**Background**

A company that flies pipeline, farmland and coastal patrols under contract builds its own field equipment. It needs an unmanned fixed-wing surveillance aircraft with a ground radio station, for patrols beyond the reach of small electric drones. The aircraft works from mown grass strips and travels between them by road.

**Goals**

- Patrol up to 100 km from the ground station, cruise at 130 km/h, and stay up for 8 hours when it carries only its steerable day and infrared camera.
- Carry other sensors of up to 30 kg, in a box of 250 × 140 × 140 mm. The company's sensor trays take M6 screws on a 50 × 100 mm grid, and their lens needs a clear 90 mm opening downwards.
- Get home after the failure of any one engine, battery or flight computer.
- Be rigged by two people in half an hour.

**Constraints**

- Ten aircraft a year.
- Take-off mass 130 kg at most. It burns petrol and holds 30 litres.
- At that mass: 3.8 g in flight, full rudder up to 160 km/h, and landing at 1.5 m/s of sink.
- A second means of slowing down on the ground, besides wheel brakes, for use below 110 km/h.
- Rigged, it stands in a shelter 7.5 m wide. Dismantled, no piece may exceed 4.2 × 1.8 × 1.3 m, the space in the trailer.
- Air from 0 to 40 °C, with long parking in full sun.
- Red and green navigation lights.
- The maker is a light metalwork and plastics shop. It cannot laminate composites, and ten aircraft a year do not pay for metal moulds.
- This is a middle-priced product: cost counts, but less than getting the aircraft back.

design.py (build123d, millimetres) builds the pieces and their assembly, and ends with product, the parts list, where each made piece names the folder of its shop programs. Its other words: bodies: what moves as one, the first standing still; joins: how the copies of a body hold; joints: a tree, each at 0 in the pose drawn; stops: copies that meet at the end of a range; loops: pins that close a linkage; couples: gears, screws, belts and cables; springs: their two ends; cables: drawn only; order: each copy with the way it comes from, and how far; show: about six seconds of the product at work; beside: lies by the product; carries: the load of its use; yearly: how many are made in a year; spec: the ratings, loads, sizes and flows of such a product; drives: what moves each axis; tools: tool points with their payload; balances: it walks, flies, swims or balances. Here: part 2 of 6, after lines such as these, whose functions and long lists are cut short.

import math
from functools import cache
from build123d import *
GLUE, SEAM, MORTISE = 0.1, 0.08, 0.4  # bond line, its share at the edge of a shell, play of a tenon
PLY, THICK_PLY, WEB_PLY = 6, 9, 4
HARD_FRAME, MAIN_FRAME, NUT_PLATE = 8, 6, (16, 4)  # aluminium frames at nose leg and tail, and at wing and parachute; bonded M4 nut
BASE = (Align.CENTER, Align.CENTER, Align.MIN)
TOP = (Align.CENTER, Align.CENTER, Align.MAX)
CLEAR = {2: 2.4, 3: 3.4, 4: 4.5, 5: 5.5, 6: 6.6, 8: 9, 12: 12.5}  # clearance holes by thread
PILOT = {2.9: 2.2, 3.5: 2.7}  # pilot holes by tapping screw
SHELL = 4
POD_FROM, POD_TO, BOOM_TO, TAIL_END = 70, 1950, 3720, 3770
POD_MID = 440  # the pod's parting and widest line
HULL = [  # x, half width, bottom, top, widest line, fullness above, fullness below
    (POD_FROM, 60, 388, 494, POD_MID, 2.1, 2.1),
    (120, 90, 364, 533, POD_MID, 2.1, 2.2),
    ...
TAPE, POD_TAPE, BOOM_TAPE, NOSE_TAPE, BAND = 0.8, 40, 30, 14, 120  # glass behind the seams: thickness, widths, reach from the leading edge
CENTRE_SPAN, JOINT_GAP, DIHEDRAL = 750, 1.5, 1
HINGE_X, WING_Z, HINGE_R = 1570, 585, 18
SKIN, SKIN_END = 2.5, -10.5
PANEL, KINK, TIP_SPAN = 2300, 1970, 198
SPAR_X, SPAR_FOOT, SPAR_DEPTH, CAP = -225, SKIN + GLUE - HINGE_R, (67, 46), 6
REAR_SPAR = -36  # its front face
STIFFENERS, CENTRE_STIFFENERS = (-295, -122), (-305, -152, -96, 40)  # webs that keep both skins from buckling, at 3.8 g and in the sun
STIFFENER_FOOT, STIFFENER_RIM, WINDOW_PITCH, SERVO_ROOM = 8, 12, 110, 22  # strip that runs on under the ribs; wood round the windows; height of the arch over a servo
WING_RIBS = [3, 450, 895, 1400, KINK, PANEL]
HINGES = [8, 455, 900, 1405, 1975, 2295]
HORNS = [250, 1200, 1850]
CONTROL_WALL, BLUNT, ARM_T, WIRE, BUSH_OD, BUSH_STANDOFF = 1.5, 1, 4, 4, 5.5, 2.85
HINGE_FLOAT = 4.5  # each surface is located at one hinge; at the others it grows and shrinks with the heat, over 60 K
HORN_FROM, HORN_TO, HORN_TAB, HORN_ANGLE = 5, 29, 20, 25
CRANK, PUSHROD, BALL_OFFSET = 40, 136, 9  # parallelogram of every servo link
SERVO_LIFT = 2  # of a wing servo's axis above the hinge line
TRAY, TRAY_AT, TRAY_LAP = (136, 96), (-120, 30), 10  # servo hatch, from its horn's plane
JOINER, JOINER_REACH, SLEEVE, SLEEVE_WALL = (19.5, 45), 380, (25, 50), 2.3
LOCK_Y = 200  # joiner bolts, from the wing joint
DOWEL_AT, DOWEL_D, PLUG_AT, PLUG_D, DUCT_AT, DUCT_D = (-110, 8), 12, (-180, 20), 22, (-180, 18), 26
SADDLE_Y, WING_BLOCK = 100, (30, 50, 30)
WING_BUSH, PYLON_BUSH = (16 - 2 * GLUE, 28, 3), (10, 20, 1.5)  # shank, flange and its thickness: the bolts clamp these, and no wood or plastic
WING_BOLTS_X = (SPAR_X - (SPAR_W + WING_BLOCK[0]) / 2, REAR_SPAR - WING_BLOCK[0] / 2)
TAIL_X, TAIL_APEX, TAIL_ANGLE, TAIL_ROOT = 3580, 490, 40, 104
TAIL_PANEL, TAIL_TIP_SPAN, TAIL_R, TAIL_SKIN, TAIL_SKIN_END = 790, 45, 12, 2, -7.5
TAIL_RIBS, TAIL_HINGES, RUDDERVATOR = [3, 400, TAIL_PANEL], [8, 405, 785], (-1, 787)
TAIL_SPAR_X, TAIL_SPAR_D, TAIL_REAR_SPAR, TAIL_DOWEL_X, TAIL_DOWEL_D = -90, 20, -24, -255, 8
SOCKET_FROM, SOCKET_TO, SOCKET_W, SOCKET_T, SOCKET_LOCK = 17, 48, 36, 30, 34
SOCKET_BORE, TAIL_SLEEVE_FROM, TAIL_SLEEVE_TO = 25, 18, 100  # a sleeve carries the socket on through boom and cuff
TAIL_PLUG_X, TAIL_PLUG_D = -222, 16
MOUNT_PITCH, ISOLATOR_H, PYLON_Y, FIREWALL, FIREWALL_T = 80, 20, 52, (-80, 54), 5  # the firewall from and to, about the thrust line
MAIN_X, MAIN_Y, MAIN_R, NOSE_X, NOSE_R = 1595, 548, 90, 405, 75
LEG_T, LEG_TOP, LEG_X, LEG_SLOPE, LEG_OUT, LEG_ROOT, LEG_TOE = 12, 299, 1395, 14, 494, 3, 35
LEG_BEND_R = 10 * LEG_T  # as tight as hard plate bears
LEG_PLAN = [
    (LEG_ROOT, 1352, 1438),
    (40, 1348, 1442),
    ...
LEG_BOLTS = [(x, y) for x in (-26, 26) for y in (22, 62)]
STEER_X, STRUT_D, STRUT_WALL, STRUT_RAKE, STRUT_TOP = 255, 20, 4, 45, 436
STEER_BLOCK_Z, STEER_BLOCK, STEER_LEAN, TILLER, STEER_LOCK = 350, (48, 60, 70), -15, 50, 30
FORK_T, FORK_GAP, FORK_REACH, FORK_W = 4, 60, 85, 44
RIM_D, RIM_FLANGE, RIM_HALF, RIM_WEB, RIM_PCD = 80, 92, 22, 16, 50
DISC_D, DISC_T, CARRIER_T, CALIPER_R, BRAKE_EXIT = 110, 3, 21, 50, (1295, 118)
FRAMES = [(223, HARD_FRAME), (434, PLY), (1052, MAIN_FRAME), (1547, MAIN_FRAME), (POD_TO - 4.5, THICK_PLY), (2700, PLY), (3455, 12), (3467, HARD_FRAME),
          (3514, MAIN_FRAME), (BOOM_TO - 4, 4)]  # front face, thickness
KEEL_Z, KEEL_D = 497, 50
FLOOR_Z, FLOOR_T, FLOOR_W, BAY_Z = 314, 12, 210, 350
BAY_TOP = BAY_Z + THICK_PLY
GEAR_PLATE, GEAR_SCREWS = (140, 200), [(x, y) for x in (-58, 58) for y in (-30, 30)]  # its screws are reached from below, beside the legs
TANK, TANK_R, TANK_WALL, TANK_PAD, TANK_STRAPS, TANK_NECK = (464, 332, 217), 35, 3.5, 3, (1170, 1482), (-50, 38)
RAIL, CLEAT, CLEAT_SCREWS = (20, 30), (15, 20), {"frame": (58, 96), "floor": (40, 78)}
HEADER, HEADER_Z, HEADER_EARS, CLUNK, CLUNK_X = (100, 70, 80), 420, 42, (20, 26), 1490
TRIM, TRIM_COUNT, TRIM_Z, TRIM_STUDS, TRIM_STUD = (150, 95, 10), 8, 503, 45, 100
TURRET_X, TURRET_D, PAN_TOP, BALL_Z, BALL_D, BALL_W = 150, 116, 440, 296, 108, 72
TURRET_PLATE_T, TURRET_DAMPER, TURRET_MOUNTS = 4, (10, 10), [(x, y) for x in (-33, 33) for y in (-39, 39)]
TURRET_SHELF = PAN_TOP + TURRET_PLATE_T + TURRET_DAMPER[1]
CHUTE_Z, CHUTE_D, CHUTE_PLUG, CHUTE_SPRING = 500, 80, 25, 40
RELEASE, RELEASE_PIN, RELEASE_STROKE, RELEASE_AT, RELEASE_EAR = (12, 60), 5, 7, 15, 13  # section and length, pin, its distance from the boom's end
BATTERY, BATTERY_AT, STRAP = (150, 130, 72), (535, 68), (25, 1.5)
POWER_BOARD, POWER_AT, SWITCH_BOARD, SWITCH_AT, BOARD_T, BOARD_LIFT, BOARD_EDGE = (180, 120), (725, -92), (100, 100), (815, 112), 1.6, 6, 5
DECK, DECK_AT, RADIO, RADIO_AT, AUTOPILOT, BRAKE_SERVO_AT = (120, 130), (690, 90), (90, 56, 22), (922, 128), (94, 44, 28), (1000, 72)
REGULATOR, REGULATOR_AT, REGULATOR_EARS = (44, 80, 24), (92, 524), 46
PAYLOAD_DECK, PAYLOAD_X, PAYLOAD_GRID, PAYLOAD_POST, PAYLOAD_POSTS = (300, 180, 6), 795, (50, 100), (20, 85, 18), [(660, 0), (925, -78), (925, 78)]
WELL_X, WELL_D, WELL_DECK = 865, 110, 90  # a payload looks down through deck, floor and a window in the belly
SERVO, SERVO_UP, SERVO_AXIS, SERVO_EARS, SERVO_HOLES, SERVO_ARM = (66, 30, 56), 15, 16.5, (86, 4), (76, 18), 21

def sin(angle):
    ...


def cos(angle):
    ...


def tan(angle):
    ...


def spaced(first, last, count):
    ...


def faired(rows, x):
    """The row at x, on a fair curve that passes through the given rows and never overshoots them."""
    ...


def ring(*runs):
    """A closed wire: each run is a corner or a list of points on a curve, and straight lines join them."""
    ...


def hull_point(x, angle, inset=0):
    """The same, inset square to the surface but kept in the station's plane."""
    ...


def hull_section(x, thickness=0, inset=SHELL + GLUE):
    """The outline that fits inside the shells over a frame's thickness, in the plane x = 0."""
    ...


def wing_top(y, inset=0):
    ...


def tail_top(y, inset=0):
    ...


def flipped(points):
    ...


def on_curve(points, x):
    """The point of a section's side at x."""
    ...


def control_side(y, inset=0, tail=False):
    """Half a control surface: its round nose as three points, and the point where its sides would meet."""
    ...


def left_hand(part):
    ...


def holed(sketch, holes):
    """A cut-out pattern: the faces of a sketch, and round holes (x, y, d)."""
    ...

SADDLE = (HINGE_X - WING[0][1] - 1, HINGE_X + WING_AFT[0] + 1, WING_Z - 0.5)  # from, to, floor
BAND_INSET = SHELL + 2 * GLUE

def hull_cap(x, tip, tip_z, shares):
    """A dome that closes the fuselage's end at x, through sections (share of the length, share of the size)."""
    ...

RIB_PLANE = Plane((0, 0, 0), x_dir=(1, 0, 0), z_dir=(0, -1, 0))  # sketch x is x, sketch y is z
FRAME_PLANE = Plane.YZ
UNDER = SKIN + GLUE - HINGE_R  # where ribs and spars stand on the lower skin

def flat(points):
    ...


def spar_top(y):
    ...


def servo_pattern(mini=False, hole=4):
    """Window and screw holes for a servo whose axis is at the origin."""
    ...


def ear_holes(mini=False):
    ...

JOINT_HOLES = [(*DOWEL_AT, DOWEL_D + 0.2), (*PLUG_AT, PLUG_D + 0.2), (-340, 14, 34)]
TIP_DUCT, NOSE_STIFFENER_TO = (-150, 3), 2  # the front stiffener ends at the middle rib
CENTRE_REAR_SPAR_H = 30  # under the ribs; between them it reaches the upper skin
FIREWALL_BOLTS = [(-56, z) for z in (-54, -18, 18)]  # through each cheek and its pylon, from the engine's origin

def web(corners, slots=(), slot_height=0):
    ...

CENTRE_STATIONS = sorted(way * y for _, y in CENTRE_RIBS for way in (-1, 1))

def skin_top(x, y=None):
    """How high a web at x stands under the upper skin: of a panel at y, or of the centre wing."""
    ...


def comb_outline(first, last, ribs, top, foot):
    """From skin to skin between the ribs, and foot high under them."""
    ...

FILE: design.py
def stiffener(first, last, ribs, top, servos=()):
    """A comb that is glued to both skins, with windows in each bay and an arch over each servo."""
    arch = TRAY[1] + 20
    ends = sorted([first, last, *ribs, *ribs, *(y + way * arch / 2 for y in servos for way in (-1, 1))])
    with BuildPart() as plate:
        with BuildSketch(FRAME_PLANE):
            add(comb_outline(first, last, ribs, top, STIFFENER_FOOT))
            for y in servos:
                with Locations((y, SERVO_ROOM)):
                    RectangleRounded(arch, 100, 8, align=(Align.CENTER, Align.MAX), mode=Mode.SUBTRACT)
            for a, b in zip(ends[::2], ends[1::2]):
                count, high = round((b - a) / WINDOW_PITCH), round(top(b) - UNDER) - 2 * STIFFENER_RIM
                if count and high >= STIFFENER_RIM:
                    pitch = (b - a - STIFFENER_RIM) / count
                    with Locations(((a + b) / 2, UNDER + STIFFENER_RIM + high / 2)):
                        with GridLocations(pitch, 0, count, 1):
                            SlotOverall(round(pitch) - 2 * STIFFENER_RIM, high, mode=Mode.SUBTRACT)
        extrude(amount=WEB_PLY / 2, both=True)
    return plate.part


def make_nose_stiffener():
    return stiffener(PLY + GLUE, WING_RIBS[NOSE_STIFFENER_TO] - PLY / 2 - GLUE, WING_RIBS[1:NOSE_STIFFENER_TO], lambda y: skin_top(STIFFENERS[0], y))


def make_panel_stiffener():
    """It starts behind the dowel's block."""
    return stiffener(PLY + DOWEL_BLOCK[2] + GLUE, PANEL - PLY / 2 - GLUE, WING_RIBS[1:-1], lambda y: skin_top(STIFFENERS[1], y), [y + TRAY_AT[1] for y in HORNS])


def centre_stiffener(k):
    reach = CENTRE_SPAN - PLY - GLUE
    return stiffener(-reach, reach, CENTRE_STATIONS[1:-1], lambda y: skin_top(CENTRE_STIFFENERS[k]))


def make_centre_nose_stiffener():
    return centre_stiffener(0)


def make_centre_front_stiffener():
    return centre_stiffener(1)


def make_centre_middle_stiffener():
    return centre_stiffener(2)


def make_centre_aft_stiffener():
    return centre_stiffener(3)


def make_centre_rear_spar():
    with BuildPart() as spar:
        with BuildSketch(FRAME_PLANE):
            add(comb_outline(-CENTRE_SPAN, CENTRE_SPAN, CENTRE_STATIONS, lambda y: skin_top(REAR_SPAR + WEB_PLY / 2), CENTRE_REAR_SPAR_H))
        extrude(amount=WEB_PLY / 2, both=True)
    return spar.part


HINGE_ARM, TAIL_HINGE_ARM = (80, 14), (60, 10)  # reach ahead of the wire, height


def make_rear_spar():
    top = [(y, on_curve(wing_top(y, SKIN + GLUE), REAR_SPAR + WEB_PLY).Z) for y in (PANEL + PLY / 2, KINK + 150, KINK, KINK / 2, 0)]
    return web([(0, UNDER), (PANEL + PLY / 2, UNDER), *top], HINGES, HINGE_ARM[1])


def make_tail_rear_spar():
    top = [(y, on_curve(tail_top(y, TAIL_SKIN + GLUE), TAIL_REAR_SPAR + WEB_PLY).Z) for y in (TAIL_PANEL + PLY / 2, TAIL_PANEL / 2, 0)]
    return web([*((y, -z) for y, z in top[::-1]), *top], TAIL_HINGES, TAIL_HINGE_ARM[1])


def hinge_arm(reach, height):
    with BuildPart() as arm:
        with BuildSketch(RIB_PLANE):
            with Locations((-reach / 2, 0)):
                SlotCenterToCenter(reach, height)
            Circle(WIRE / 2 + 0.05, mode=Mode.SUBTRACT)
        extrude(amount=ARM_T / 2, both=True)
    return arm.part


def make_hinge_arm():
    return hinge_arm(*HINGE_ARM)


def make_tail_hinge_arm():
    return hinge_arm(*TAIL_HINGE_ARM)


def tube(d, wall, length, cross_holes=()):
    """Along z from 0; wall None for a rod. Cross holes (z, d) run along x."""
    with BuildPart() as stock:
        with BuildSketch():
            Circle(d / 2)
            if wall:
                Circle(d / 2 - wall, mode=Mode.SUBTRACT)
        extrude(amount=length)
        for z, hole in cross_holes:
            with Locations(Pos(0, 0, z) * Rot(0, 90, 0)):
                Cylinder(hole / 2, 2 * d, mode=Mode.SUBTRACT)
    return stock.part


WIRE_POINT, FUNNEL = 1.5, (18, 10)
TAIL_WIRE_END = 34  # it ends just off the boom, and can't leave while the panel is on


def pointed_wire(length):
    with BuildPart() as wire:
        Cylinder(WIRE / 2, length, align=BASE)
        chamfer(wire.edges().filter_by(GeomType.CIRCLE), WIRE_POINT)
    return wire.part


def make_hinge_wire():
    """Captive between the centre wing and the tip."""
    return pointed_wire(PANEL - 1)


def make_tail_hinge_wire():
    return pointed_wire(TAIL_PANEL + TAIL_WIRE_END)


def make_wire_funnel():
    """Leads the wire's point into the rib at the end of each free run."""
    d, length = FUNNEL
    return turned([(WIRE / 2 + 0.3, 0), (d / 2, 0), (d / 2, length), (d / 2 - 1, length), (WIRE / 2 + 0.3, 1)])


DOWEL_LENGTH, DOWEL_BLOCK, TAIL_DOWEL_LENGTH, LEAD_IN = 50, (40, 30, 20), 36, 1


def dowel_pin(d, length):
    with BuildPart() as pin:
        Cylinder(d / 2, length, align=BASE)
        chamfer(pin.faces().sort_by(Axis.Z)[0].edges(), LEAD_IN)
    return pin.part


def make_wing_dowel():
    return dowel_pin(DOWEL_D, DOWEL_LENGTH)


def make_dowel_block():
    with BuildPart() as block:
        Box(*DOWEL_BLOCK, align=BASE)
        Hole(JOINT_HOLES[0][2] / 2)
    return block.part


def make_nut_plate():
    d, thickness = NUT_PLATE
    return tube(d, (d - 4) / 2, thickness)


def make_tail_dowel():
    return dowel_pin(TAIL_DOWEL_D, TAIL_DOWEL_LENGTH)


SLEEVE_LENGTH = JOINER_REACH + 5


def make_sleeve():
    with BuildPart() as sleeve:
        with BuildSketch(Plane.XZ):
            Rectangle(*SLEEVE)
            Rectangle(SLEEVE[0] - 2 * SLEEVE_WALL, SLEEVE[1] - 2 * SLEEVE_WALL, mode=Mode.SUBTRACT)
        extrude(amount=-SLEEVE_LENGTH)
        with Locations((0, LOCK_Y, 0)):
            Cylinder(CLEAR[6] / 2, SLEEVE[1], align=TOP, mode=Mode.SUBTRACT)
    return sleeve.part


SLEEVE_TOP, WEDGE_LENGTH = SPAR_FOOT + CAP + SLEEVE[1], 295


def make_sleeve_packer():
    """Passes the joiner's moment from the sleeve straight into the top cap."""
    with BuildPart() as packer:
        Box(SLEEVE[0], SLEEVE_LENGTH, spar_top(0) - CAP - SLEEVE_TOP, align=BASE)
    return packer.part


def wedge_height(y):
    return spar_top(y) - CAP - SLEEVE_TOP - GLUE / 2


def make_sleeve_wedge():
    """The same under the falling cap of a panel."""
    top = [(y, wedge_height(y)) for y in (WEDGE_LENGTH, 0)]
    with BuildPart() as wedge:
        with BuildSketch(FRAME_PLANE):
            Polygon((0, 0), (WEDGE_LENGTH, 0), *top, align=None)
        extrude(amount=SLEEVE[0] / 2, both=True)
    return wedge.part


JOINER_FOOT, JOINER_TAP = SPAR_FOOT + CAP + SLEEVE_WALL + 0.03, 16
JOINER_BOLTS = [Pos(0, -JOINT_GAP - LOCK_Y, JOINER_FOOT) * Rot(180, 0, 0), Rot(DIHEDRAL, 0, 0) * Pos(0, LOCK_Y, JOINER_FOOT) * Rot(180, 0, 0)]


def joiner_outline():
    """Kinked by the dihedral, with a lead-in at each end."""
    low, high, lead = JOINER_FOOT, JOINER_FOOT + JOINER[1], 25
    end = [(JOINER_REACH - lead, low), (JOINER_REACH, low + 4), (JOINER_REACH, high - 4), (JOINER_REACH - lead, high)]
    outer = [(y * cos(DIHEDRAL) - z * sin(DIHEDRAL), y * sin(DIHEDRAL) + z * cos(DIHEDRAL)) for y, z in end]
    with BuildSketch(FRAME_PLANE) as outline:
        Polygon((-low * tan(DIHEDRAL / 2), low), *outer, (-high * tan(DIHEDRAL / 2), high), *((-y, z) for y, z in end[::-1]), align=None)
    return outline.sketch


def make_joiner():
    """Milled to size, so that it enters a sleeve at the low end of the tube's tolerance."""
    with BuildPart() as joiner:
        extrude(joiner_outline(), amount=JOINER[0] / 2, both=True)
        with Locations(*JOINER_BOLTS):
            Hole(3, JOINER_TAP)
    return joiner.part


def make_wing_block():
    with BuildPart() as block:
        Box(*WING_BLOCK, align=BASE)
        Hole(WING_BUSH[0] / 2 + GLUE)
    return block.part


def top_hat(size, length, bore):
    """Its flange stands on z = 0."""
    shank, flange, thickness = size
    return turned([(bore / 2, -length), (shank / 2, -length), (shank / 2, 0), (flange / 2, 0), (flange / 2, thickness), (bore / 2, thickness)])


WING_BUSH_LENGTH, WING_BUSH_BORE, PYLON_BUSH_LENGTH = WING_BLOCK[2] + SKIN, 8.5, PLY + GLUE


def make_wing_bush():
    """Glued through block and skin, it stands on the rail; its flange spreads the fuselage's weight on the block."""
    return top_hat(WING_BUSH, WING_BUSH_LENGTH, WING_BUSH_BORE)


def make_pylon_bush():
    """Glued through the pylon, it stands on the firewall's cheek."""
    return top_hat(PYLON_BUSH, PYLON_BUSH_LENGTH, CLEAR[5])


def control_rib(y, tail=False, length=None):
    """A rib inside a control surface, cut for its own station: y is its outer face, or that of the outer one of a pair."""
    nose, edge = control_side(y, CONTROL_WALL + GLUE, tail)
    nose, edge = flat(nose), flat([edge])[0]
    with BuildPart() as rib:
        with BuildSketch(RIB_PLANE):
            with BuildLine():
                ThreePointArc(nose[2], nose[0], (nose[2].X, -nose[2].Y))
                Polyline(nose[2], edge, (nose[2].X, -nose[2].Y))
            make_face()
            split(bisect_by=Plane.YZ.offset(length or edge.X - 18), keep=Keep.BOTTOM)
            Circle(BUSH_OD / 2, mode=Mode.SUBTRACT)
        extrude(amount=PLY / 2, both=True)
    return rib.part


RIB_BESIDE, HORN_RIB = BUSH_STANDOFF + HINGE_FLOAT + PLY, 32  # from a hinge to the far face of its rib; length of the ribs that back the horns


def make_flap_root_rib():
    return control_rib(HINGES[0] + RIB_BESIDE)


def make_flap_middle_rib():
    return control_rib(HINGES[1] + RIB_BESIDE)


def make_flap_end_rib():
    """Also the aileron's root rib, across the same hinge."""
    return control_rib(HINGES[2] + RIB_BESIDE)


def make_aileron_middle_rib():
    return control_rib(HINGES[3] + RIB_BESIDE)


def make_aileron_outer_rib():
    return control_rib(HINGES[4])


def make_aileron_end_rib():
    return control_rib(HINGES[5])


def make_flap_horn_rib():
    return control_rib(HORNS[0], length=HORN_RIB)


def make_aileron_horn_rib():
    return control_rib(HORNS[1], length=HORN_RIB)


def make_nose_rib():
    """Backs the aileron's outer horn."""
    return control_rib(HORNS[2], length=HORN_RIB)


def make_ruddervator_root_rib():
    return control_rib(TAIL_HINGES[0] + RIB_BESIDE, True)


def make_ruddervator_middle_rib():
    return control_rib(TAIL_HINGES[1] + RIB_BESIDE, True)


def make_ruddervator_rib():
    """At the tip."""
    return control_rib(TAIL_HINGES[2], True)


HORN_EYE = (CRANK * sin(HORN_ANGLE), -CRANK * cos(HORN_ANGLE))


def make_horn():
    half = (HORN_TO - HORN_FROM) / 2
    with BuildPart() as horn:
        with BuildSketch(RIB_PLANE) as outline:
            Polygon((HORN_FROM, HORN_EYE[1] - 7), (HORN_TO, HORN_EYE[1] - 7), (HORN_TO, HORN_TAB - 2), (HORN_FROM, HORN_TAB + 2), align=None)
            fillet(outline.vertices().group_by(Axis.Y)[0], half - 2)
            fillet(outline.vertices().sort_by(Axis.Y)[-2:], 3)
            with Locations(HORN_EYE):
                Circle(2.05, mode=Mode.SUBTRACT)
        extrude(amount=ARM_T / 2, both=True)
    return horn.part


HORN_BLOCK, HORN_SCREWS = (9, 70, 12), (18, 44)  # from, to, thickness


def make_horn_block():
    """Lapped by both shells of the ruddervator; the horn is screwed to it."""
    first, last, thickness = HORN_BLOCK
    nose, edge = control_side(thickness, CONTROL_WALL + GLUE, True)
    side = [(x, nose[2].Z * (edge.X - x) / (edge.X - nose[2].X)) for x in (first, last)]
    with BuildPart() as block:
        with BuildSketch(RIB_PLANE):
            Polygon(*((x, -z) for x, z in side), *side[::-1], align=None)
            add(holed(None, [(x, 0, 4) for x in HORN_SCREWS]), mode=Mode.SUBTRACT)
        extrude(amount=thickness / 2, both=True)
    return block.part


def make_tail_horn():
    """Closes the ruddervator's root and carries its horn."""
    nose, edge = control_side(0, 0, True)
    nose, edge = flat(nose), flat([edge])[0]
    with BuildPart() as horn:
        with BuildSketch(RIB_PLANE):
            with BuildLine():
                ThreePointArc(nose[2], nose[0], (nose[2].X, -nose[2].Y))
                Polyline(nose[2], edge, (nose[2].X, -nose[2].Y))
            make_face()
            split(bisect_by=Plane.YZ.offset(edge.X - 28), keep=Keep.BOTTOM)
            Polygon((-7, 0), (-7, -CRANK), (6, -CRANK - 3), (26, 0), align=None)
            add(holed(None, [(x, 0, CLEAR[4]) for x in (0, *HORN_SCREWS)]), mode=Mode.SUBTRACT)
            with Locations((0, -CRANK)):
                Circle(7)
                Circle(2.05, mode=Mode.SUBTRACT)
        extrude(amount=ARM_T / 2, both=True)
    return horn.part


TRAY_SCREWS = [(a * (TRAY[0] - TRAY_LAP) / 2, b * (TRAY[1] - TRAY_LAP) / 2) for a in (-1, 1) for b in (-1, 1)]
WING_SERVO = Pos(-PUSHROD, SERVO_ARM, SERVO_LIFT) * Rot(90, 0, 0) * Rot(0, 0, 180)  # from the horn's plane on the hinge line


def make_tray_frame():
    with BuildPart() as frame:
        with BuildSketch():
            RectangleRounded(TRAY[0] + 18, TRAY[1] + 18, 10)
            RectangleRounded(TRAY[0] - 2 * TRAY_LAP, TRAY[1] - 2 * TRAY_LAP, 3, mode=Mode.SUBTRACT)
            with Locations(*TRAY_SCREWS):
                Circle(2, mode=Mode.SUBTRACT)
        extrude(amount=5)
    return frame.part


@cache
def make_servo_tray_right():
    """A flush hatch that carries its servo on two posts."""
    post = (11, 12, SERVO_LIFT + SERVO[1] / 2 + HINGE_R)
    with BuildPart() as tray:
        with BuildSketch(Plane.XY.offset(-HINGE_R)):
            with Locations(TRAY_AT):
                RectangleRounded(*TRAY, 6)
                with Locations(*TRAY_SCREWS):
                    Circle(CLEAR[4] / 2, mode=Mode.SUBTRACT)
            with Locations((-PUSHROD + 6, 0)):
                SlotOverall(50, ARM_T + 2, mode=Mode.SUBTRACT)
        extrude(amount=SKIN)
        with Locations(*[(SERVO[0] / 2 - SERVO_AXIS - PUSHROD + way * (SERVO[0] + post[0] + 0.6) / 2, SERVO_ARM + post[1] / 2, -HINGE_R) for way in (-1, 1)]):
            Box(*post, align=BASE)
        with Locations(*[WING_SERVO * Pos(*hole) for hole in ear_holes()]):
            Hole(PILOT[3.5] / 2, post[1])
    return tray.part


def make_servo_tray_left():
    return left_hand(make_servo_tray_right())


def tail_rib(k):
    top = tail_top(TAIL_RIBS[k] + PLY / 2, TAIL_SKIN + GLUE)
    spar = (TAIL_SPAR_X, 0, TAIL_SPAR_D + GLUE)
    with BuildPart() as rib:
        with BuildSketch(RIB_PLANE):
            add(Face(ring(flat(top), flat(flipped(top))[::-1])))
            split(bisect_by=Plane.YZ.offset(TAIL_REAR_SPAR), keep=Keep.BOTTOM)
            if k == 0:
                add(holed(servo_pattern().moved(Pos(-PUSHROD, 0)), [spar, (TAIL_DOWEL_X, 0, TAIL_DOWEL_D + GLUE), (TAIL_PLUG_X, 0, TAIL_PLUG_D + 2 * GLUE)]), mode=Mode.SUBTRACT)
            else:
                add(holed(None, [spar, (-150, 0, 20)] if k == 1 else [(-95, 0, 12)]), mode=Mode.SUBTRACT)
        extrude(amount=PLY / 2, both=True)
    return rib.part


def make_tail_root_rib():
    return tail_rib(0)


def make_tail_middle_rib():
    return tail_rib(1)


def make_tail_tip_rib():
    return tail_rib(2)


TAIL_SPAR_LENGTH, TAIL_SPAR_WALL, TAIL_SPAR_FROM = 490, 3, TAIL_SLEEVE_FROM
TAIL_SLEEVE_D, TAIL_SLEEVE_BORE, TAIL_SLEEVE_LENGTH = SOCKET_BORE - GLUE, 19.5, TAIL_SLEEVE_TO - TAIL_SLEEVE_FROM
SPIGOT_D, SPIGOT_LENGTH = 19.43, TAIL_SLEEVE_LENGTH + 1  # before it is hard anodised
SPIGOT = [(SPIGOT_D / 2 - LEAD_IN, 0), (SPIGOT_D / 2, LEAD_IN), (SPIGOT_D / 2, SPIGOT_LENGTH), (TAIL_SPAR_D / 2, SPIGOT_LENGTH + 3)]


def make_tail_spar():
    """Its root is turned to the sleeve, in which it bears over four diameters."""
    bore = TAIL_SPAR_D / 2 - TAIL_SPAR_WALL
    with BuildPart() as spar:
        add(turned([(bore, 0), *SPIGOT, (TAIL_SPAR_D / 2, TAIL_SPAR_LENGTH), (bore, TAIL_SPAR_LENGTH)]))
        with Locations(Pos(0, 0, SOCKET_LOCK - TAIL_SPAR_FROM) * Rot(0, 90, 0)):
            Hole(2.6)
    return spar.part


def make_tail_sleeve():
    """Glued into socket and cuff; the spar's cross bolt goes through it."""
    outside, bore = TAIL_SLEEVE_D / 2, TAIL_SLEEVE_BORE / 2
    with BuildPart() as sleeve:
        add(turned([(bore, 0), (outside, 0), (outside, TAIL_SLEEVE_LENGTH), (bore + LEAD_IN, TAIL_SLEEVE_LENGTH), (bore, TAIL_SLEEVE_LENGTH - LEAD_IN)]))
        with Locations(Pos(0, 0, SOCKET_LOCK - TAIL_SLEEVE_FROM) * Rot(0, 90, 0)):
            Hole(CLEAR[5] / 2)
    return sleeve.part


SOCKET_BOLTS, SOCKET_TAP, SOCKET_LOCK_TAP, COUNTERSINK = [(0, -10), (0, 33)], 21, 43, {6: 13.6, 8: 18}
SOCKET_AXES = [Rot(0, 0, turn) * Rot(0, 90, 0) for turn in (TAIL_ANGLE, 180 - TAIL_ANGLE)]  # z runs out along each tail spar
SOCKET_LOCKS = [Rot(0, 0, turn) * Pos(SOCKET_LOCK, -way * SOCKET_W / 2, 0) * Rot(way * 90, 0, 0) for turn, way in ((TAIL_ANGLE, 1), (180 - TAIL_ANGLE, -1))]


def tail_socket_outline():
    half = [(SOCKET_TO * cos(TAIL_ANGLE) - n * sin(TAIL_ANGLE), SOCKET_TO * sin(TAIL_ANGLE) + n * cos(TAIL_ANGLE)) for n in (-SOCKET_W / 2, SOCKET_W / 2)]
    with BuildSketch() as outline:
        Polygon((0, -SOCKET_W / 2 / cos(TAIL_ANGLE)), *half, *((-y, z) for y, z in half[::-1]), align=None)
        fillet(outline.vertices(), 3)
    return outline.sketch


def make_tail_socket():
    with BuildPart() as socket:
        extrude(tail_socket_outline(), amount=SOCKET_T / 2, both=True)
        with Locations(*[axis * Pos(0, 0, SOCKET_TO) for axis in SOCKET_AXES]):
            Hole(SOCKET_BORE / 2, SOCKET_TO - SOCKET_FROM)
        with Locations(*SOCKET_LOCKS):
            Hole(2.5, SOCKET_LOCK_TAP)
            Hole(CLEAR[5] / 2, SOCKET_W / 2)
        with Locations(*[Pos(x, y, -SOCKET_T / 2) * Rot(180, 0, 0) for x, y in SOCKET_BOLTS]):
            Hole(4, SOCKET_TAP)
    return socket.part


CHEEK_Y, CHEEK_REACH, CHEEK_TOE = PYLON_Y + PLY / 2 + GLUE, 52, (-64, 30)  # the cheeks' inner faces, their reach from the aft face, their front edge from and to
MOUNTS = [(a * MOUNT_PITCH / 2, b * MOUNT_PITCH / 2) for a in (-1, 1) for b in (-1, 1)]
FIREWALL_DUCT, SHIELD, SHIELD_T, SHIELD_GAP, SHIELD_SCREWS = (0, -58, 30), (128, 80, 56), 1, 5, [(-34, -2), (34, -2)]
IGNITION_Z, IGNITION_EAR, IGNITION_SCREWS = 8, 3, [(-34, 18), (34, 18)]
FUEL_DUCT, SERVO_DUCT, LEAD_WAYS = (14, 44, 8.2), (-14, 44, 10), [(-7.5, 3, 5), (7.5, 3, 5), (0, -7, 4)]  # fuel and the servo's lead cross high up; plug and alternator leads low down, each in its own way
FIREWALL_HOLES = [*((y, z, CLEAR[6]) for y, z in MOUNTS), *((y, z, 4) for y, z in SHIELD_SCREWS + IGNITION_SCREWS), FIREWALL_DUCT, FUEL_DUCT, SERVO_DUCT]


def firewall_cheek():
    """The flat ahead of the bend, from the firewall's aft face."""
    heel = -2 * FIREWALL_T
    with BuildSketch() as cheek:
        Polygon((heel, FIREWALL[0]), (heel, FIREWALL[1]), (-CHEEK_REACH, CHEEK_TOE[1]), (-CHEEK_REACH, CHEEK_TOE[0]), align=None)
        add(holed(None, [(x + ISOLATOR_H, z, CLEAR[5]) for x, z in FIREWALL_BOLTS]), mode=Mode.SUBTRACT)
    return cheek.sketch


def make_firewall():
    """A channel whose cheeks are bolted through the pylons. Its aft face is x = 0."""
    t = FIREWALL_T
    with BuildPart() as wall:
        with BuildSketch(Plane.XY.offset(FIREWALL[0])):
            for inset, mode in ((0, Mode.ADD), (t, Mode.SUBTRACT)):
                with Locations((-inset, 0)):
                    RectangleRounded(100, 2 * (CHEEK_Y + t - inset), 2 * t - inset, align=(Align.MAX, Align.CENTER), mode=mode)
            Rectangle(2 * t, 200, align=(Align.MAX, Align.CENTER), mode=Mode.INTERSECT)
        extrude(amount=FIREWALL[1] - FIREWALL[0])
        for face in (CHEEK_Y, -CHEEK_Y - t):
            with BuildSketch(RIB_PLANE.offset(face)):
                add(firewall_cheek())
            extrude(amount=t, dir=(0, -1, 0))
        with BuildSketch(FRAME_PLANE):
            add(holed(None, FIREWALL_HOLES))
        extrude(amount=-t, mode=Mode.SUBTRACT)
    return wall.part


def make_heat_shield():
    """Between the silencers and the firewall, with air behind it; it clears the isolators."""
    with BuildPart() as shield:
        with BuildSketch(FRAME_PLANE) as outline:
            with Locations((0, SHIELD[2])):
                Rectangle(*SHIELD[:2], align=(Align.CENTER, Align.MAX))
            fillet(outline.vertices().group_by(Axis.Y)[-1], 20)
            add(holed(None, [*((y, z, 27) for y, z in MOUNTS), *((y, z, CLEAR[4]) for y, z in SHIELD_SCREWS), *((y, z, 14) for y, z, _ in (FUEL_DUCT, SERVO_DUCT))]), mode=Mode.SUBTRACT)
        extrude(amount=SHIELD_T)
    return shield.part


# ---------------------------------------------------------------- Frames and floors

STEER_ARM_Z, STEER_ARM_T = STEER_BLOCK_Z + STEER_BLOCK[2] + 1.8, 12
STEER_SERVO_Z = STEER_ARM_Z + STEER_ARM_T - ARM_T / 2 - SERVO_ARM
STEER_BOLTS = [(y, z) for y in (-21, 21) for z in (12, STEER_BLOCK[2] - 12)]
RAIL_Z = WING_Z - RAIL[1] / 2
TENON_W = 30
TENONS = {  # underside, thickness, distance of the two tenons from the middle
    "turret": (TURRET_SHELF, PLY, 55), "steering": (STEER_SERVO_Z - PLY, PLY, 52), "bay": (BAY_Z, THICK_PLY, 60)}
BOOM_DUCTS = [(way * 31, 470, 12) for way in (-1, 1)]
TAIL_DUCT = 16  # with a grommet
BRAKE_DUCTS = [(way * 112, 326, 10) for way in (-1, 1)]
KEEL_HOLE = (0, KEEL_Z, KEEL_D + 2 * GLUE)
RAIL_HOLES = [(way * SADDLE_Y, RAIL_Z, CLEAR[6]) for way in (-1, 1)]
CLEAT_Z = FLOOR_Z + FLOOR_T + CLEAT[1] / 2
CLEAT_HOLES = [(way * y, CLEAT_Z, CLEAR[6]) for y in CLEAT_SCREWS["frame"] for way in (-1, 1)]
NOSE_DUCTS, FRONT_DUCT, REAR_DUCTS, LATCH_DUCT = [(way * 96, 482, 30) for way in (-1, 1)], (0, 578, 50), [(y, 560, 30) for y in (-44, 0, 44)], (-35, 465, 12)  # with grommets
RELEASE_PLACE = Pos(BOOM_TO, 0, CHUTE_Z) * Rot(45, 0, 0)  # z runs out to the boom's upper left corner
RELEASE_MID = CHUTE_D / 2 + 0.2 + RELEASE[0] / 2
RELEASE_HOLE = RELEASE_PLACE * Pos(-RELEASE_AT, 0, CHUTE_D / 2)
RELEASE_SCREWS = [RELEASE_PLACE * Pos(0, way * RELEASE_EAR, RELEASE_MID - 1) * Rot(0, 90, 0) for way in (-1, 1)]
FRAME_CUTS = [  # floors that are tenoned in, round holes, windows (y, z, size, corner)
    (["turret", "steering"], [*((y, STEER_BLOCK_Z + z, CLEAR[6]) for y, z in STEER_BOLTS), *NOSE_DUCTS, *((way * TRIM_STUDS, TRIM_Z, 8) for way in (-1, 1))], []),
    (["steering", "bay"], [], [(0, 505, (210, 140), 40)]),
    (["bay"], [*RAIL_HOLES, *CLEAT_HOLES, *BRAKE_DUCTS, FRONT_DUCT, *((a * REGULATOR_AT[0] + b * REGULATOR_EARS, REGULATOR_AT[1], 4) for a in (-1, 1) for b in (-1, 1))],
     [(0, 440, (310, 124), 40)]),
    ([], [*RAIL_HOLES, *CLEAT_HOLES, KEEL_HOLE, *REAR_DUCTS, *((way * HEADER_EARS, HEADER_Z, 4) for way in (-1, 1))], [(way * 102, 450, (96, 176), 30) for way in (-1, 1)] + [(0, 412, (60, 84), 20)]),
    ([], [KEEL_HOLE, (0, 553, 36), (0, 435, 36)], []),
    ([], [KEEL_HOLE, *BOOM_DUCTS], []),
    ([], [KEEL_HOLE, *((y, z, TAIL_DUCT + 3) for y, z, _ in BOOM_DUCTS)], []),
    ([], [(y, z, TAIL_DUCT) for y, z, _ in BOOM_DUCTS], []),
    ([], [(0, CHUTE_Z, 8), LATCH_DUCT], []),
    ([], [(0, CHUTE_Z, CHUTE_D + 2 * GLUE), *((spot.position.Y, spot.position.Z, 3) for spot in RELEASE_SCREWS)], []),
]


def tape_notches(x, thickness):
    """Where the seam tapes pass a frame."""
    def depth(angle, width):
        reach = math.degrees((width / 2 + 1) / (hull_point(x, angle + 1) - hull_point(x, angle)).length * math.radians(1))
        return [hull_point(at, angle + way * reach, SHELL + TAPE + 3 * GLUE) for at in (x, x + thickness) for way in (-1, 1)]
    with BuildSketch() as notches:
        if x < POD_TO:
            half = min(point.Y for point in depth(0, POD_TAPE))
            with Locations(*[(way * (half + 10), POD_MID) for way in (-1, 1)]):
                Rectangle(20, POD_TAPE + 4)
        else:
            with Locations((0, min(point.Z for point in depth(90, BOOM_TAPE)) + 10), (0, max(point.Z for point in depth(-90, BOOM_TAPE)) - 10)):
                Rectangle(BOOM_TAPE + 4, 20)
    return notches.sketch


def frame(k):
    (x, thickness), (floors, holes, windows) = FRAMES[k], FRAME_CUTS[k]
    with BuildPart() as plate:
        with BuildSketch(FRAME_PLANE):
            add(FRAME_PLANE.to_local_coords(Face(hull_section(x, thickness, (BAND_INSET + TAPE if k == 4 else SHELL) + GLUE))))
            if SADDLE[0] < x < SADDLE[1]:
                split(bisect_by=Plane.ZX.offset(SADDLE[2]), keep=Keep.BOTTOM)
            if k in (1, 2, 3, 5):
                add(tape_notches(x, thickness), mode=Mode.SUBTRACT)
            for z, high, y in map(TENONS.get, floors):
                with Locations((-y, z + high / 2), (y, z + high / 2)):
                    Rectangle(TENON_W + GLUE, high + MORTISE, mode=Mode.SUBTRACT)
            for y, z, size, corner in windows:
                with Locations((y, z)):
                    RectangleRounded(*size, corner, mode=Mode.SUBTRACT)
            if holes:
                add(holed(None, holes), mode=Mode.SUBTRACT)
        extrude(amount=thickness)
    return plate.part


def make_nose_frame():
    return frame(0)


def make_bay_frame():
    return frame(1)


def make_front_wing_frame():
    return frame(2)


def make_rear_wing_frame():
    return frame(3)


def make_joint_frame():
    return frame(4)


def make_boom_frame():
    return frame(5)


def make_keel_frame():
    return frame(6)


def make_tail_frame():
    """The cones of the socket's two screws take the rudder's torque without play."""
    with BuildPart() as plate:
        add(frame(7))
        with Locations(*[Pos(0, y, TAIL_APEX + z) * Rot(0, -90, 0) for y, z in SOCKET_BOLTS]):
            CounterSinkHole(CLEAR[8] / 2, COUNTERSINK[8] / 2, HARD_FRAME, 90)
    return plate.part


def make_spring_frame():
    return frame(8)


def make_end_frame():
    with BuildPart() as plate:
        add(frame(9))
        with Locations(Pos(-BOOM_TO, 0, 0) * RELEASE_PLACE * Pos(0, 0, RELEASE_MID - 2)):
            Box(20, RELEASE[0] + MORTISE, RELEASE[0] + MORTISE + 4, mode=Mode.SUBTRACT)
    return plate.part


TRIM_SPOTS = [Pos(sum(FRAMES[0]), way * TRIM_STUDS, TRIM_Z) * Rot(0, 90, 0) for way in (-1, 1)]


def make_trim_plate():
    """1.1 kg."""
    with BuildPart() as plate:
        with BuildSketch(FRAME_PLANE):
            RectangleRounded(*TRIM[:2], 10)
            add(holed(None, [(way * TRIM_STUDS, 0, CLEAR[8]) for way in (-1, 1)]), mode=Mode.SUBTRACT)
        extrude(amount=TRIM[2])
    return plate.part


def half_beam(x, z):
    """Half the width inside the pod at that height."""
    low, high = -89, 89
    for _ in range(24):
        angle = (low + high) / 2
        low, high = (angle, high) if hull_point(x, angle, SHELL + GLUE).Z < z else (low, angle)
    return hull_point(x, low, SHELL + GLUE).Y


def floor(name, front, back, cuts, width=None, nose=None):
    """A floor between two frames, tenoned into them; without a width it reaches the shell."""
    z, thickness, y = TENONS[name]
    first, last = nose or sum(FRAMES[front]), FRAMES[back][0]
    with BuildPart() as plate:
        with BuildSketch():
            if width:
                with Locations(((first + last) / 2, 0)):
                    Rectangle(last - first, width)
            else:
                side = [(x, min(half_beam(x, z), half_beam(x, z + thickness))) for x in spaced(first, last, 13)]
                add(Face(ring([(x, -half) for x, half in side], side[::-1])))
            for x, long in [FRAMES[k] for k in (front, back) if k is not None]:
                with Locations((x + long / 2, -y), (x + long / 2, y)):
                    Rectangle(long, TENON_W)
            add(cuts, mode=Mode.SUBTRACT)
        extrude(amount=thickness)
    return plate.part


PAN_PCD, TILT_PCD = 38, 24


def make_turret_shelf():
    return floor("turret", None, 0, holed(None, [(TURRET_X + 5, 0, 60), *((TURRET_X + x, y, CLEAR[3]) for x, y in TURRET_MOUNTS)]), nose=105)


STEER_STOP = (STEER_X + 42 * sin(69), 42 * cos(69))  # just past full lock; the nose frame stops the tiller on the other side


def make_steering_shelf():
    with BuildSketch() as cuts:
        with Locations((STEER_X, 0)):
            Rectangle(STEER_BLOCK[0] + 2, STEER_BLOCK[1] + 2)
        with Locations((STEER_X + PUSHROD, 0)):
            add(servo_pattern())
        with Locations(STEER_STOP):
            Circle(4)
    return floor("steering", 0, 1, cuts.sketch, width=140)


def board_holes(size, at=(0, 0)):
    return [(at[0] + a * (size[0] / 2 - BOARD_EDGE), at[1] + b * (size[1] / 2 - BOARD_EDGE)) for a in (-1, 1) for b in (-1, 1)]


STRAP_SLOT = 7
BRAKE_SERVO = Pos(*BRAKE_SERVO_AT, BAY_TOP) * Rot(0, 0, 90) * Rot(180, 0, 0)  # its arm works under the floor
BRAKE_PLATE, BRAKE_PLATE_AT, BRAKE_PLATE_T, BRAKE_FLANGE, BRAKE_WELL = (54, 244), (999, 0), 3, (90, 30), ((984, 0), (72, 204))
BRAKE_SCREWS, BRAKE_STOPS = [(x, y) for x in (982, 1012) for y in (-114, 114)], [(way * (BRAKE_SERVO_AT[1] - CRANK), -SERVO_ARM) for way in (-1, 1)]
BRAKE_BEND = BRAKE_PLATE_AT[0] - BRAKE_PLATE[0] / 2

def brake_plate_outline():
    with BuildSketch() as outline:
        with Locations(BRAKE_PLATE_AT):
            RectangleRounded(*BRAKE_PLATE, 5)
        with Locations(*[Location((BRAKE_SERVO_AT[0], way * BRAKE_SERVO_AT[1]), way * 90) for way in (-1, 1)]):
            add(servo_pattern(hole=CLEAR[4]), mode=Mode.SUBTRACT)
        with Locations(*BRAKE_SCREWS):
            Circle(2, mode=Mode.SUBTRACT)
    return outline.sketch


def make_brake_plate():
    """Lifts out of the floor with a servo for each wheel; the cables' adjusters sit in its flange."""
    t = BRAKE_PLATE_T
    with BuildPart() as plate:
        extrude(brake_plate_outline(), amount=t)
        with BuildSketch(RIB_PLANE):
            for radius, mode in ((2 * t, Mode.ADD), (t, Mode.SUBTRACT)):
                with Locations((BRAKE_BEND - radius, radius - t)):
                    RectangleRounded(100, 100, radius, align=(Align.MIN, Align.MAX), mode=mode)
            with Locations((BRAKE_BEND, -BRAKE_FLANGE[1])):
                Rectangle(100, 100, align=(Align.MAX, Align.MIN), mode=Mode.INTERSECT)
        extrude(amount=BRAKE_FLANGE[0] / 2, both=True)
        with Locations(*[Pos(BRAKE_BEND - t, y, z) * Rot(0, 90, 0) for y, z in BRAKE_STOPS]):
            Cylinder(CLEAR[6] / 2, 4 * t, mode=Mode.SUBTRACT)
    return plate.part


def make_bay_floor():
    with BuildSketch() as cuts:
        with Locations(*[(BATTERY_AT[0] + a * (BATTERY[0] + STRAP_SLOT) / 2, b * BATTERY_AT[1]) for a in (-1, 1) for b in (-1, 1)]):
            Rectangle(STRAP_SLOT, STRAP[0] + 2)
        with Locations(BRAKE_WELL[0]):
            RectangleRounded(*BRAKE_WELL[1], 3)
        add(holed(None, [*((*at, PILOT[3.5]) for at in BRAKE_SCREWS), *((*at, CLEAR[6]) for at in PAYLOAD_POSTS), (WELL_X, 0, WELL_D)]))
        with Locations(*board_holes(POWER_BOARD, POWER_AT), *board_holes(SWITCH_BOARD, SWITCH_AT)):
            Circle(PILOT[2.9] / 2)
    return floor("bay", 1, 2, cuts.sketch)


def make_payload_post():
    d, length, tap = PAYLOAD_POST
    with BuildPart() as post:
        Cylinder(d / 2, length, align=BASE)
        with Locations(Pos(0, 0, length), Rot(180, 0, 0)):
            Hole(3, tap)
    return post.part


def make_payload_deck():
    """Ten M6 holes take the payload."""
    with BuildPart() as deck:
        with BuildSketch():
            RectangleRounded(*PAYLOAD_DECK[:2], 10)
            with GridLocations(*PAYLOAD_GRID, 5, 2):
                Circle(3, mode=Mode.SUBTRACT)
            with Locations(*[(x - PAYLOAD_X, y) for x, y in PAYLOAD_POSTS]):
                Circle(CLEAR[6] / 2, mode=Mode.SUBTRACT)
            with Locations((WELL_X - PAYLOAD_X, 0)):
                Circle(WELL_DECK / 2, mode=Mode.SUBTRACT)
        extrude(amount=PAYLOAD_DECK[2])
    return deck.part


RAIL_FROM, RAIL_TO, RAIL_TAP = sum(FRAMES[2]), FRAMES[3][0], 18
CLEATS = [Pos(RAIL_FROM + CLEAT[0] / 2, 0, CLEAT_Z), Pos(RAIL_TO - CLEAT[0] / 2, 0, CLEAT_Z) * Rot(0, 0, 180)]
CLEAT_SIDE = [Pos(-CLEAT[0] / 2, way * y, 0) * Rot(0, -90, 0) for y in CLEAT_SCREWS["frame"] for way in (-1, 1)]
CLEAT_FOOT = [Pos(0, way * y, -CLEAT[1] / 2) * Rot(180, 0, 0) for y in CLEAT_SCREWS["floor"] for way in (-1, 1)]


def make_gear_cleat():
    """Bolted to the tank floor and to a wing frame; it passes the main gear's roll from one to the other."""
    with BuildPart() as cleat:
        Box(CLEAT[0], FLOOR_W, CLEAT[1])
        with Locations(*CLEAT_SIDE, *CLEAT_FOOT):
            Hole(3)
    return cleat.part


def make_tank_floor():
    """Carries the main gear's load to the two wing frames."""
    with BuildPart() as plate:
        with BuildSketch():
            with Locations(((RAIL_FROM + RAIL_TO) / 2, 0)):
                Rectangle(RAIL_TO - RAIL_FROM, FLOOR_W)
            with Locations((1139, 0), (1261, 0)):
                RectangleRounded(106, 150, 25, mode=Mode.SUBTRACT)
            with Locations((1494, 0)):
                RectangleRounded(44, 120, 20, mode=Mode.SUBTRACT)
            add(holed(None, [(LEG_X + x, y, 6) for x, y in GEAR_SCREWS]), mode=Mode.SUBTRACT)
        extrude(amount=FLOOR_T)
        with Locations(*[Pos(0, 0, -FLOOR_Z - FLOOR_T) * cleat * spot for cleat in CLEATS for spot in CLEAT_FOOT]):
            CounterSinkHole(CLEAR[6] / 2, COUNTERSINK[6] / 2, counter_sink_angle=90)
    return plate.part


SADDLE_SOCKET, SOCKET_HOLES = (40, 24, 20), 12  # the wing's connectors and fuel couplings sit on the rails
CONNECTOR_X, COUPLING_X = 1215, 1470
RAIL_CROSS = [x + way * SOCKET_HOLES for x in (CONNECTOR_X, COUPLING_X) for way in (-1, 1)]


def make_wing_rail():
    with BuildPart() as rail:
        with BuildSketch(FRAME_PLANE.offset(RAIL_FROM)):
            Rectangle(*RAIL)
        extrude(amount=RAIL_TO - RAIL_FROM)
        with Locations(*[(HINGE_X + x, 0, 0) for x in WING_BOLTS_X]):
            Hole(4)
        with Locations(Pos(RAIL_FROM, 0, 0) * Rot(0, -90, 0), Pos(RAIL_TO, 0, 0) * Rot(0, 90, 0)):
            Hole(3, RAIL_TAP)
        with Locations(*[Pos(x, 0, 0) * Rot(90, 0, 0) for x in RAIL_CROSS]):
            Hole(2)
    return rail.part


KEEL_LENGTH, THIN_WALL = sum(FRAMES[6]) - FRAMES[3][0], 1.5


def make_keel_tube():
    return tube(KEEL_D, THIN_WALL, KEEL_LENGTH)


CANISTER_LENGTH = BOOM_TO - sum(FRAMES[8])


CHUTE = Pos(sum(FRAMES[8]), 0, CHUTE_Z) * Rot(0, 90, 0)
CANISTER_HOLE = CHUTE.inverse() * RELEASE_HOLE


def make_canister():
    """Its wall backs the release's pin, next to the cap's plug."""
    with BuildPart() as canister:
        add(tube(CHUTE_D, THIN_WALL, CANISTER_LENGTH))
        with Locations(CANISTER_HOLE):
            Hole(RELEASE_PIN / 2 + 0.1, 5)
    return canister.part


SPRING_D, SPRING_WIRE, SPRING_FREE = 50, 3, 130
CHUTE_STROKE = SPRING_FREE - CHUTE_SPRING


def make_parachute_spring():
    return tube(SPRING_D, SPRING_WIRE, CHUTE_SPRING)


PACK_TAIL = (64, 28)  # the parachute's bag runs on through the plug: diameter, and reach past the boom's end


def make_tail_cap():
    """Its plug bears on the parachute, and has a hole for the release's pin."""
    middle, plug = faired(HULL, BOOM_TO)[4], CHUTE_D / 2 - THIN_WALL - 0.3
    shares = [(0, 1), (0.3, 0.96), (0.6, 0.8), (0.85, 0.52), (1, 0.15)]
    outside = hull_cap(BOOM_TO, TAIL_END, middle, shares)
    with BuildPart() as cap:
        add(outside)
        add(hull_cap(BOOM_TO, TAIL_END - 3, middle, [(along, size * 0.95) for along, size in shares]), mode=Mode.SUBTRACT)
        with BuildPart():
            with BuildSketch(FRAME_PLANE.offset(BOOM_TO - CHUTE_PLUG)):
                with Locations((0, CHUTE_Z)):
                    Circle(plug)
                    Circle(PACK_TAIL[0] / 2 + 0.5, mode=Mode.SUBTRACT)
            extrude(amount=TAIL_END - BOOM_TO + CHUTE_PLUG)
            add(hull_cap(BOOM_TO, TAIL_END - 1.5, middle, [(along, size * 0.975) for along, size in shares]).fuse(Solid.make_box(30, 80, 80, Plane((BOOM_TO - 29, -40, CHUTE_Z - 40)))), mode=Mode.INTERSECT)
            with Locations(RELEASE_HOLE):
                Hole(RELEASE_PIN / 2 + 0.25, 12)
    return cap.part


def tank_outside(inset=0):
    with BuildPart() as body:
        Box(*(size - 2 * inset for size in TANK))
        fillet(body.edges(), TANK_R - inset)
    return body.part


def make_tank():
    """30 litres. It lifts out once wing, cover and rails are off, and has 9 mm under the rails to swell in."""
    with BuildPart() as tank:
        add(tank_outside())
        add(tank_outside(TANK_WALL), mode=Mode.SUBTRACT)
        with Locations((TANK_NECK[0], 0, TANK[2] / 2)):
            Hole(TANK_NECK[1] / 2, 3 * TANK_WALL)
    return tank.part


def make_tank_pad():
    with BuildPart() as pad:
        with BuildSketch():
            RectangleRounded(TANK[0] - 2 * TANK_R, FLOOR_W - 10, 10)
        extrude(amount=TANK_PAD)
    return pad.part


DECK_T, DAMPER = 2, (20, 20, 10)


def make_deck():
    """The autopilots' damped tray."""
    with BuildPart() as deck:
        with BuildSketch():
            RectangleRounded(*DECK, 8)
            SlotOverall(DECK[0] - 40, 12, mode=Mode.SUBTRACT)
        extrude(amount=DECK_T)
    return deck.part


def circuit_board(size):
    with BuildPart() as board:
        with BuildSketch():
            Rectangle(*size)
            with Locations(*board_holes(size)):
                Circle(1.6, mode=Mode.SUBTRACT)
        extrude(amount=BOARD_T)
    return board.part


def make_power_board():
    return circuit_board(POWER_BOARD)


def make_changeover_board():
    return circuit_board(SWITCH_BOARD)


# ---------------------------------------------------------------- Landing gear

GEAR_PLATE_T = FLOOR_Z - LEG_TOP
LEG_FOOT = (MAIN_R - 28, MAIN_R + 28)  # the upright foot, from and to
CALIPER_LUG = 82
CALIPER_BOLTS = [(-66, way * 14) for way in (-1, 1)]
LEG_KNEE = Vector(0, LEG_OUT - LEG_T - LEG_BEND_R, LEG_FOOT[1])  # centre of the lower bend
LEG_SLANT = (LEG_TOP - LEG_T - LEG_BEND_R - LEG_KNEE.Z) / sin(LEG_SLOPE)
LEG_HIP = LEG_KNEE + Vector(0, -cos(LEG_SLOPE), sin(LEG_SLOPE)) * LEG_SLANT  # centre of the upper bend
LEG_MID_R = LEG_BEND_R + LEG_T / 2
LEG_RUNS = [LEG_HIP.Y, math.radians(LEG_SLOPE) * LEG_MID_R, LEG_SLANT, math.radians(90 - LEG_SLOPE) * LEG_MID_R]  # root, hip, slant and knee, along the plate's middle

GEAR_SPOTS = [Pos(*spot) * Rot(180, 0, 0) for spot in GEAR_SCREWS]


def make_gear_plate():
    with BuildPart() as plate:
        with BuildSketch():
            RectangleRounded(*GEAR_PLATE, 8)
            with Locations(*[(x, way * y) for x, y in LEG_BOLTS for way in (-1, 1)]):
                Circle(4, mode=Mode.SUBTRACT)
        extrude(amount=GEAR_PLATE_T)
        with Locations(*GEAR_SPOTS):
            CounterSinkHole(CLEAR[6] / 2, COUNTERSINK[6] / 2, counter_sink_angle=90)
    return plate.part


def leg_foot():
    """Seen along the axle, from the axle's middle."""
    with BuildSketch() as foot:
        half, low, high = LEG_TOE, LEG_FOOT[0] - MAIN_R, LEG_FOOT[1] - MAIN_R
        Polygon((-CALIPER_LUG, low), (half, low), (half, high), (-half, high), (-half, -low - 2), (-CALIPER_LUG, -low - 2), align=None)
        fillet([v for v in foot.vertices() if v.X < -half - 1 or v.Y < 0], 12)
        add(holed(None, [(0, 0, CLEAR[12]), *((x, z, CLEAR[6]) for x, z in CALIPER_BOLTS)]), mode=Mode.SUBTRACT)
    return foot.sketch


def leg_place(run):
    """The plate's middle at that run from the centre plane; y goes on along it, and z is its outer side."""
    place = Pos(0, 0, LEG_TOP - LEG_T / 2)
    for k, length in enumerate([*LEG_RUNS, math.inf]):
        step = min(run, length)
        place *= Pos(0, 0, -LEG_MID_R) * Rot(-math.degrees(step / LEG_MID_R), 0, 0) * Pos(0, 0, LEG_MID_R) if k % 2 else Pos(0, step, 0)
        run -= step
    return place


def leg_edges(run):
    return faired(LEG_PLAN, leg_place(run).position.Y)[1:]


@cache
def make_main_leg_right():
    """A tapered leaf spring, swept back in one fair line. The rated landing, 2,050 N, bends it 70 mm at about 300 MPa."""
    ends = [sum(LEG_RUNS[:k]) for k in range(1, len(LEG_RUNS) + 1)]

    def side(z):
        def at(run):
            point = (leg_place(run) * Pos(0, 0, z)).position
            return point.Y, point.Z
        Line(at(LEG_ROOT), at(ends[0]))
        Line(at(ends[1]), at(ends[2]))
        for first, last in (ends[:2], ends[2:]):
            ThreePointArc(at(first), at((first + last) / 2), at(last))
        return at(LEG_ROOT), at(ends[-1])

    def section(run):
        front, back = leg_edges(run)
        return leg_place(run) * ring((front, 0, -LEG_T), (back, 0, -LEG_T), (back, 0, LEG_T), (front, 0, LEG_T))

    with BuildPart() as leg:
        with BuildSketch(FRAME_PLANE.offset(LEG_X)):
            with BuildLine():
                for outer, inner in zip(side(LEG_T / 2), side(-LEG_T / 2)):
                    Line(outer, inner)
            make_face()
        extrude(amount=2 * (MAIN_X - LEG_X), both=True)
        add(Solid.make_loft([section(run) for run in spaced(LEG_ROOT - 2, ends[-1] + 2, 61)]), mode=Mode.INTERSECT)
        with BuildSketch(Plane((MAIN_X, LEG_OUT, MAIN_R), x_dir=(1, 0, 0), z_dir=(0, -1, 0))):
            add(leg_foot())
        extrude(amount=LEG_T)
        with Locations(*[(LEG_X + x, y, LEG_TOP) for x, y in LEG_BOLTS]):
            Hole(CLEAR[8] / 2, LEG_T)
    return leg.part


def make_main_leg_left():
    return left_hand(make_main_leg_right())


def turned(profile, holes=()):
    """A profile (radius, z) revolved about z, with holes (circle diameter, count, first angle, d) along z."""
    with BuildPart() as piece:
        with BuildSketch(Plane.XZ):
            Polygon(*profile, align=None)
        revolve(axis=Axis.Z)
        for circle, count, angle, d in holes:
            with PolarLocations(circle / 2, count, angle):
                Hole(d / 2)
    return piece.part


WHEEL_BEARING, BEARING_SEAT, RIM_BORE, RIM_DISH, RIM_SEAT = (15, 32, 9), 31.98, 26, 68, 18  # 6002, pressed in
RIM_BOLTS, RIM_WINDOWS = (RIM_PCD, 4, 0, CLEAR[5]), (RIM_PCD, 4, 45, 12)
RIM_OUTSIDE = [(RIM_D / 2 - 0.5, 0), (RIM_D / 2, 0.5), (RIM_D / 2, RIM_SEAT), (RIM_FLANGE / 2, RIM_SEAT), (RIM_FLANGE / 2, RIM_HALF)]
RIM_INSIDE = [(RIM_DISH / 2 + 4, RIM_HALF), (RIM_DISH / 2, RIM_WEB + 2), (RIM_DISH / 2, RIM_WEB), (BEARING_SEAT / 2 + 0.5, RIM_WEB), (BEARING_SEAT / 2, RIM_WEB - 0.5),
              (BEARING_SEAT / 2, RIM_WEB - WHEEL_BEARING[2]), (RIM_BORE / 2, RIM_WEB - WHEEL_BEARING[2]), (RIM_BORE / 2, 0)]

VALVE_WAY, VALVE, RIM_RING = (10, 4.5), (7.7, 26), (25.96, 21, 12)  # width and depth; stem and its reach; outside, bore, length


def make_rim_half():
    """The tube's bent valve lies in a notch between the halves, and comes out through a window."""
    with BuildPart() as rim:
        add(turned(RIM_OUTSIDE + RIM_INSIDE, [RIM_BOLTS, RIM_WINDOWS]))
        with Locations(Rot(0, 0, RIM_WINDOWS[2]) * Pos(RIM_PCD / 2, 0, 0)):
            Box(RIM_PCD / 2, *VALVE_WAY, align=(Align.MIN, Align.CENTER, Align.MIN), mode=Mode.SUBTRACT)
    return rim.part


def make_rim_ring():
    """Centres the two halves, and so their bearings, on each other."""
    d, bore, length = RIM_RING
    return turned([(bore / 2, 0), (d / 2, 0), (d / 2, length - 0.5), (d / 2 - 0.5, length), (bore / 2, length)])


CARRIER_D, CARRIER_BORE, CARRIER_TAP, DISC_BORE = 62, 33, 16, 37.5
CARRIER = [(DISC_BORE / 2 - 0.1, -2.5), (DISC_BORE / 2 - 0.1, 0), (CARRIER_D / 2, 0), (CARRIER_D / 2, CARRIER_T - 5), (RIM_DISH / 2 - 0.05, CARRIER_T - 3), (RIM_DISH / 2 - 0.05, CARRIER_T)]
WHEEL_BOLTS, DISC_SCREWS = PolarLocations(RIM_PCD / 2, RIM_BOLTS[1]).locations, PolarLocations(RIM_PCD / 2, RIM_BOLTS[1], 45).locations
CARRIER_HOLES = [*(spot * Pos(0, 0, CARRIER_T) for spot in WHEEL_BOLTS), *(spot * Rot(180, 0, 0) for spot in DISC_SCREWS)]


def make_disc_carrier():
    """Piloted in the rim's dish and in the disc. It is the nut of the wheel's bolts; the disc has screws of its own."""
    with BuildPart() as carrier:
        add(turned([(CARRIER_BORE / 2, CARRIER[0][1]), *CARRIER, (CARRIER_BORE / 2, CARRIER_T)]))
        with Locations(*CARRIER_HOLES):
            Hole(2.5, CARRIER_TAP)
    return carrier.part


def make_brake_disc():
    with BuildPart() as disc:
        with BuildSketch():
            Circle(DISC_D / 2)
            Circle(DISC_BORE / 2, mode=Mode.SUBTRACT)
            with Locations(*DISC_SCREWS):
                Circle(CLEAR[5] / 2, mode=Mode.SUBTRACT)
            with PolarLocations(CALIPER_R - 3, 12):
                Circle(2.5, mode=Mode.SUBTRACT)
        extrude(amount=DISC_T)
    return disc.part


JOURNAL, SHOULDER_D, AXLE_COLLAR, AXLE_STUB, AXLE_THREAD, RELIEF = 14.99, 19, (24, 6), 29, 17, (9.6, 3)
AXLE_SEAT = MAIN_Y - LEG_OUT - RIM_WEB
AXLE_END = AXLE_SEAT + 2 * RIM_WEB - 0.5
SPACER_LENGTH, SPACER_BORE = 2 * (RIM_WEB - WHEEL_BEARING[2]), 15.5
AXLE_OUTER = [(AXLE_COLLAR[0] / 2, AXLE_COLLAR[1]), (SHOULDER_D / 2, AXLE_COLLAR[1] + 2.5), (SHOULDER_D / 2, AXLE_SEAT), (JOURNAL / 2, AXLE_SEAT), (JOURNAL / 2, AXLE_END - 0.5),
              (JOURNAL / 2 - 0.5, AXLE_END), (6, AXLE_END), (6, AXLE_END + AXLE_THREAD - 1.2), (4.8, AXLE_END + AXLE_THREAD)]
AXLE_INNER = [(4.8, -AXLE_STUB), (6, 1.2 - AXLE_STUB), (6, 0), (AXLE_COLLAR[0] / 2, 0)]


def make_main_axle():
    with BuildPart() as axle:
        add(turned([(0, -AXLE_STUB), *AXLE_INNER, *AXLE_OUTER, (0, AXLE_END + AXLE_THREAD)]))
        with Locations((0, 0, AXLE_END)):
            add(tube(JOURNAL, (JOURNAL - RELIEF[0]) / 2, RELIEF[1]), mode=Mode.SUBTRACT)
    return axle.part


def make_axle_spacer():
    return tube(SHOULDER_D, (SHOULDER_D - SPACER_BORE) / 2, SPACER_LENGTH)


NOSE_AXLE, NOSE_AXLE_TAP = FORK_GAP - 0.2, 14


def make_nose_axle():
    with BuildPart() as axle:
        Cylinder(JOURNAL / 2, NOSE_AXLE)
        chamfer(axle.edges().filter_by(GeomType.CIRCLE), 0.5)
        with Locations(Pos(0, 0, NOSE_AXLE / 2), Pos(0, 0, -NOSE_AXLE / 2) * Rot(180, 0, 0)):
            Hole(3, NOSE_AXLE_TAP)
    return axle.part


STRUT_CORNER = NOSE_R + (NOSE_X - STEER_X) / tan(STRUT_RAKE)
STRUT_FROM, STRUT_LAP = 20, 62  # the tube's end and the cheeks' end, from the pivot
STRUT_LENGTH = round((NOSE_X - STEER_X) / sin(STRUT_RAKE) - FORK_REACH - STRUT_FROM)
STEER_PIN_Z = STEER_ARM_Z + STEER_ARM_T / 2
COLLAR_D, SPINDLE_D, SPINDLE_FOOT = 32, 19.96, 305
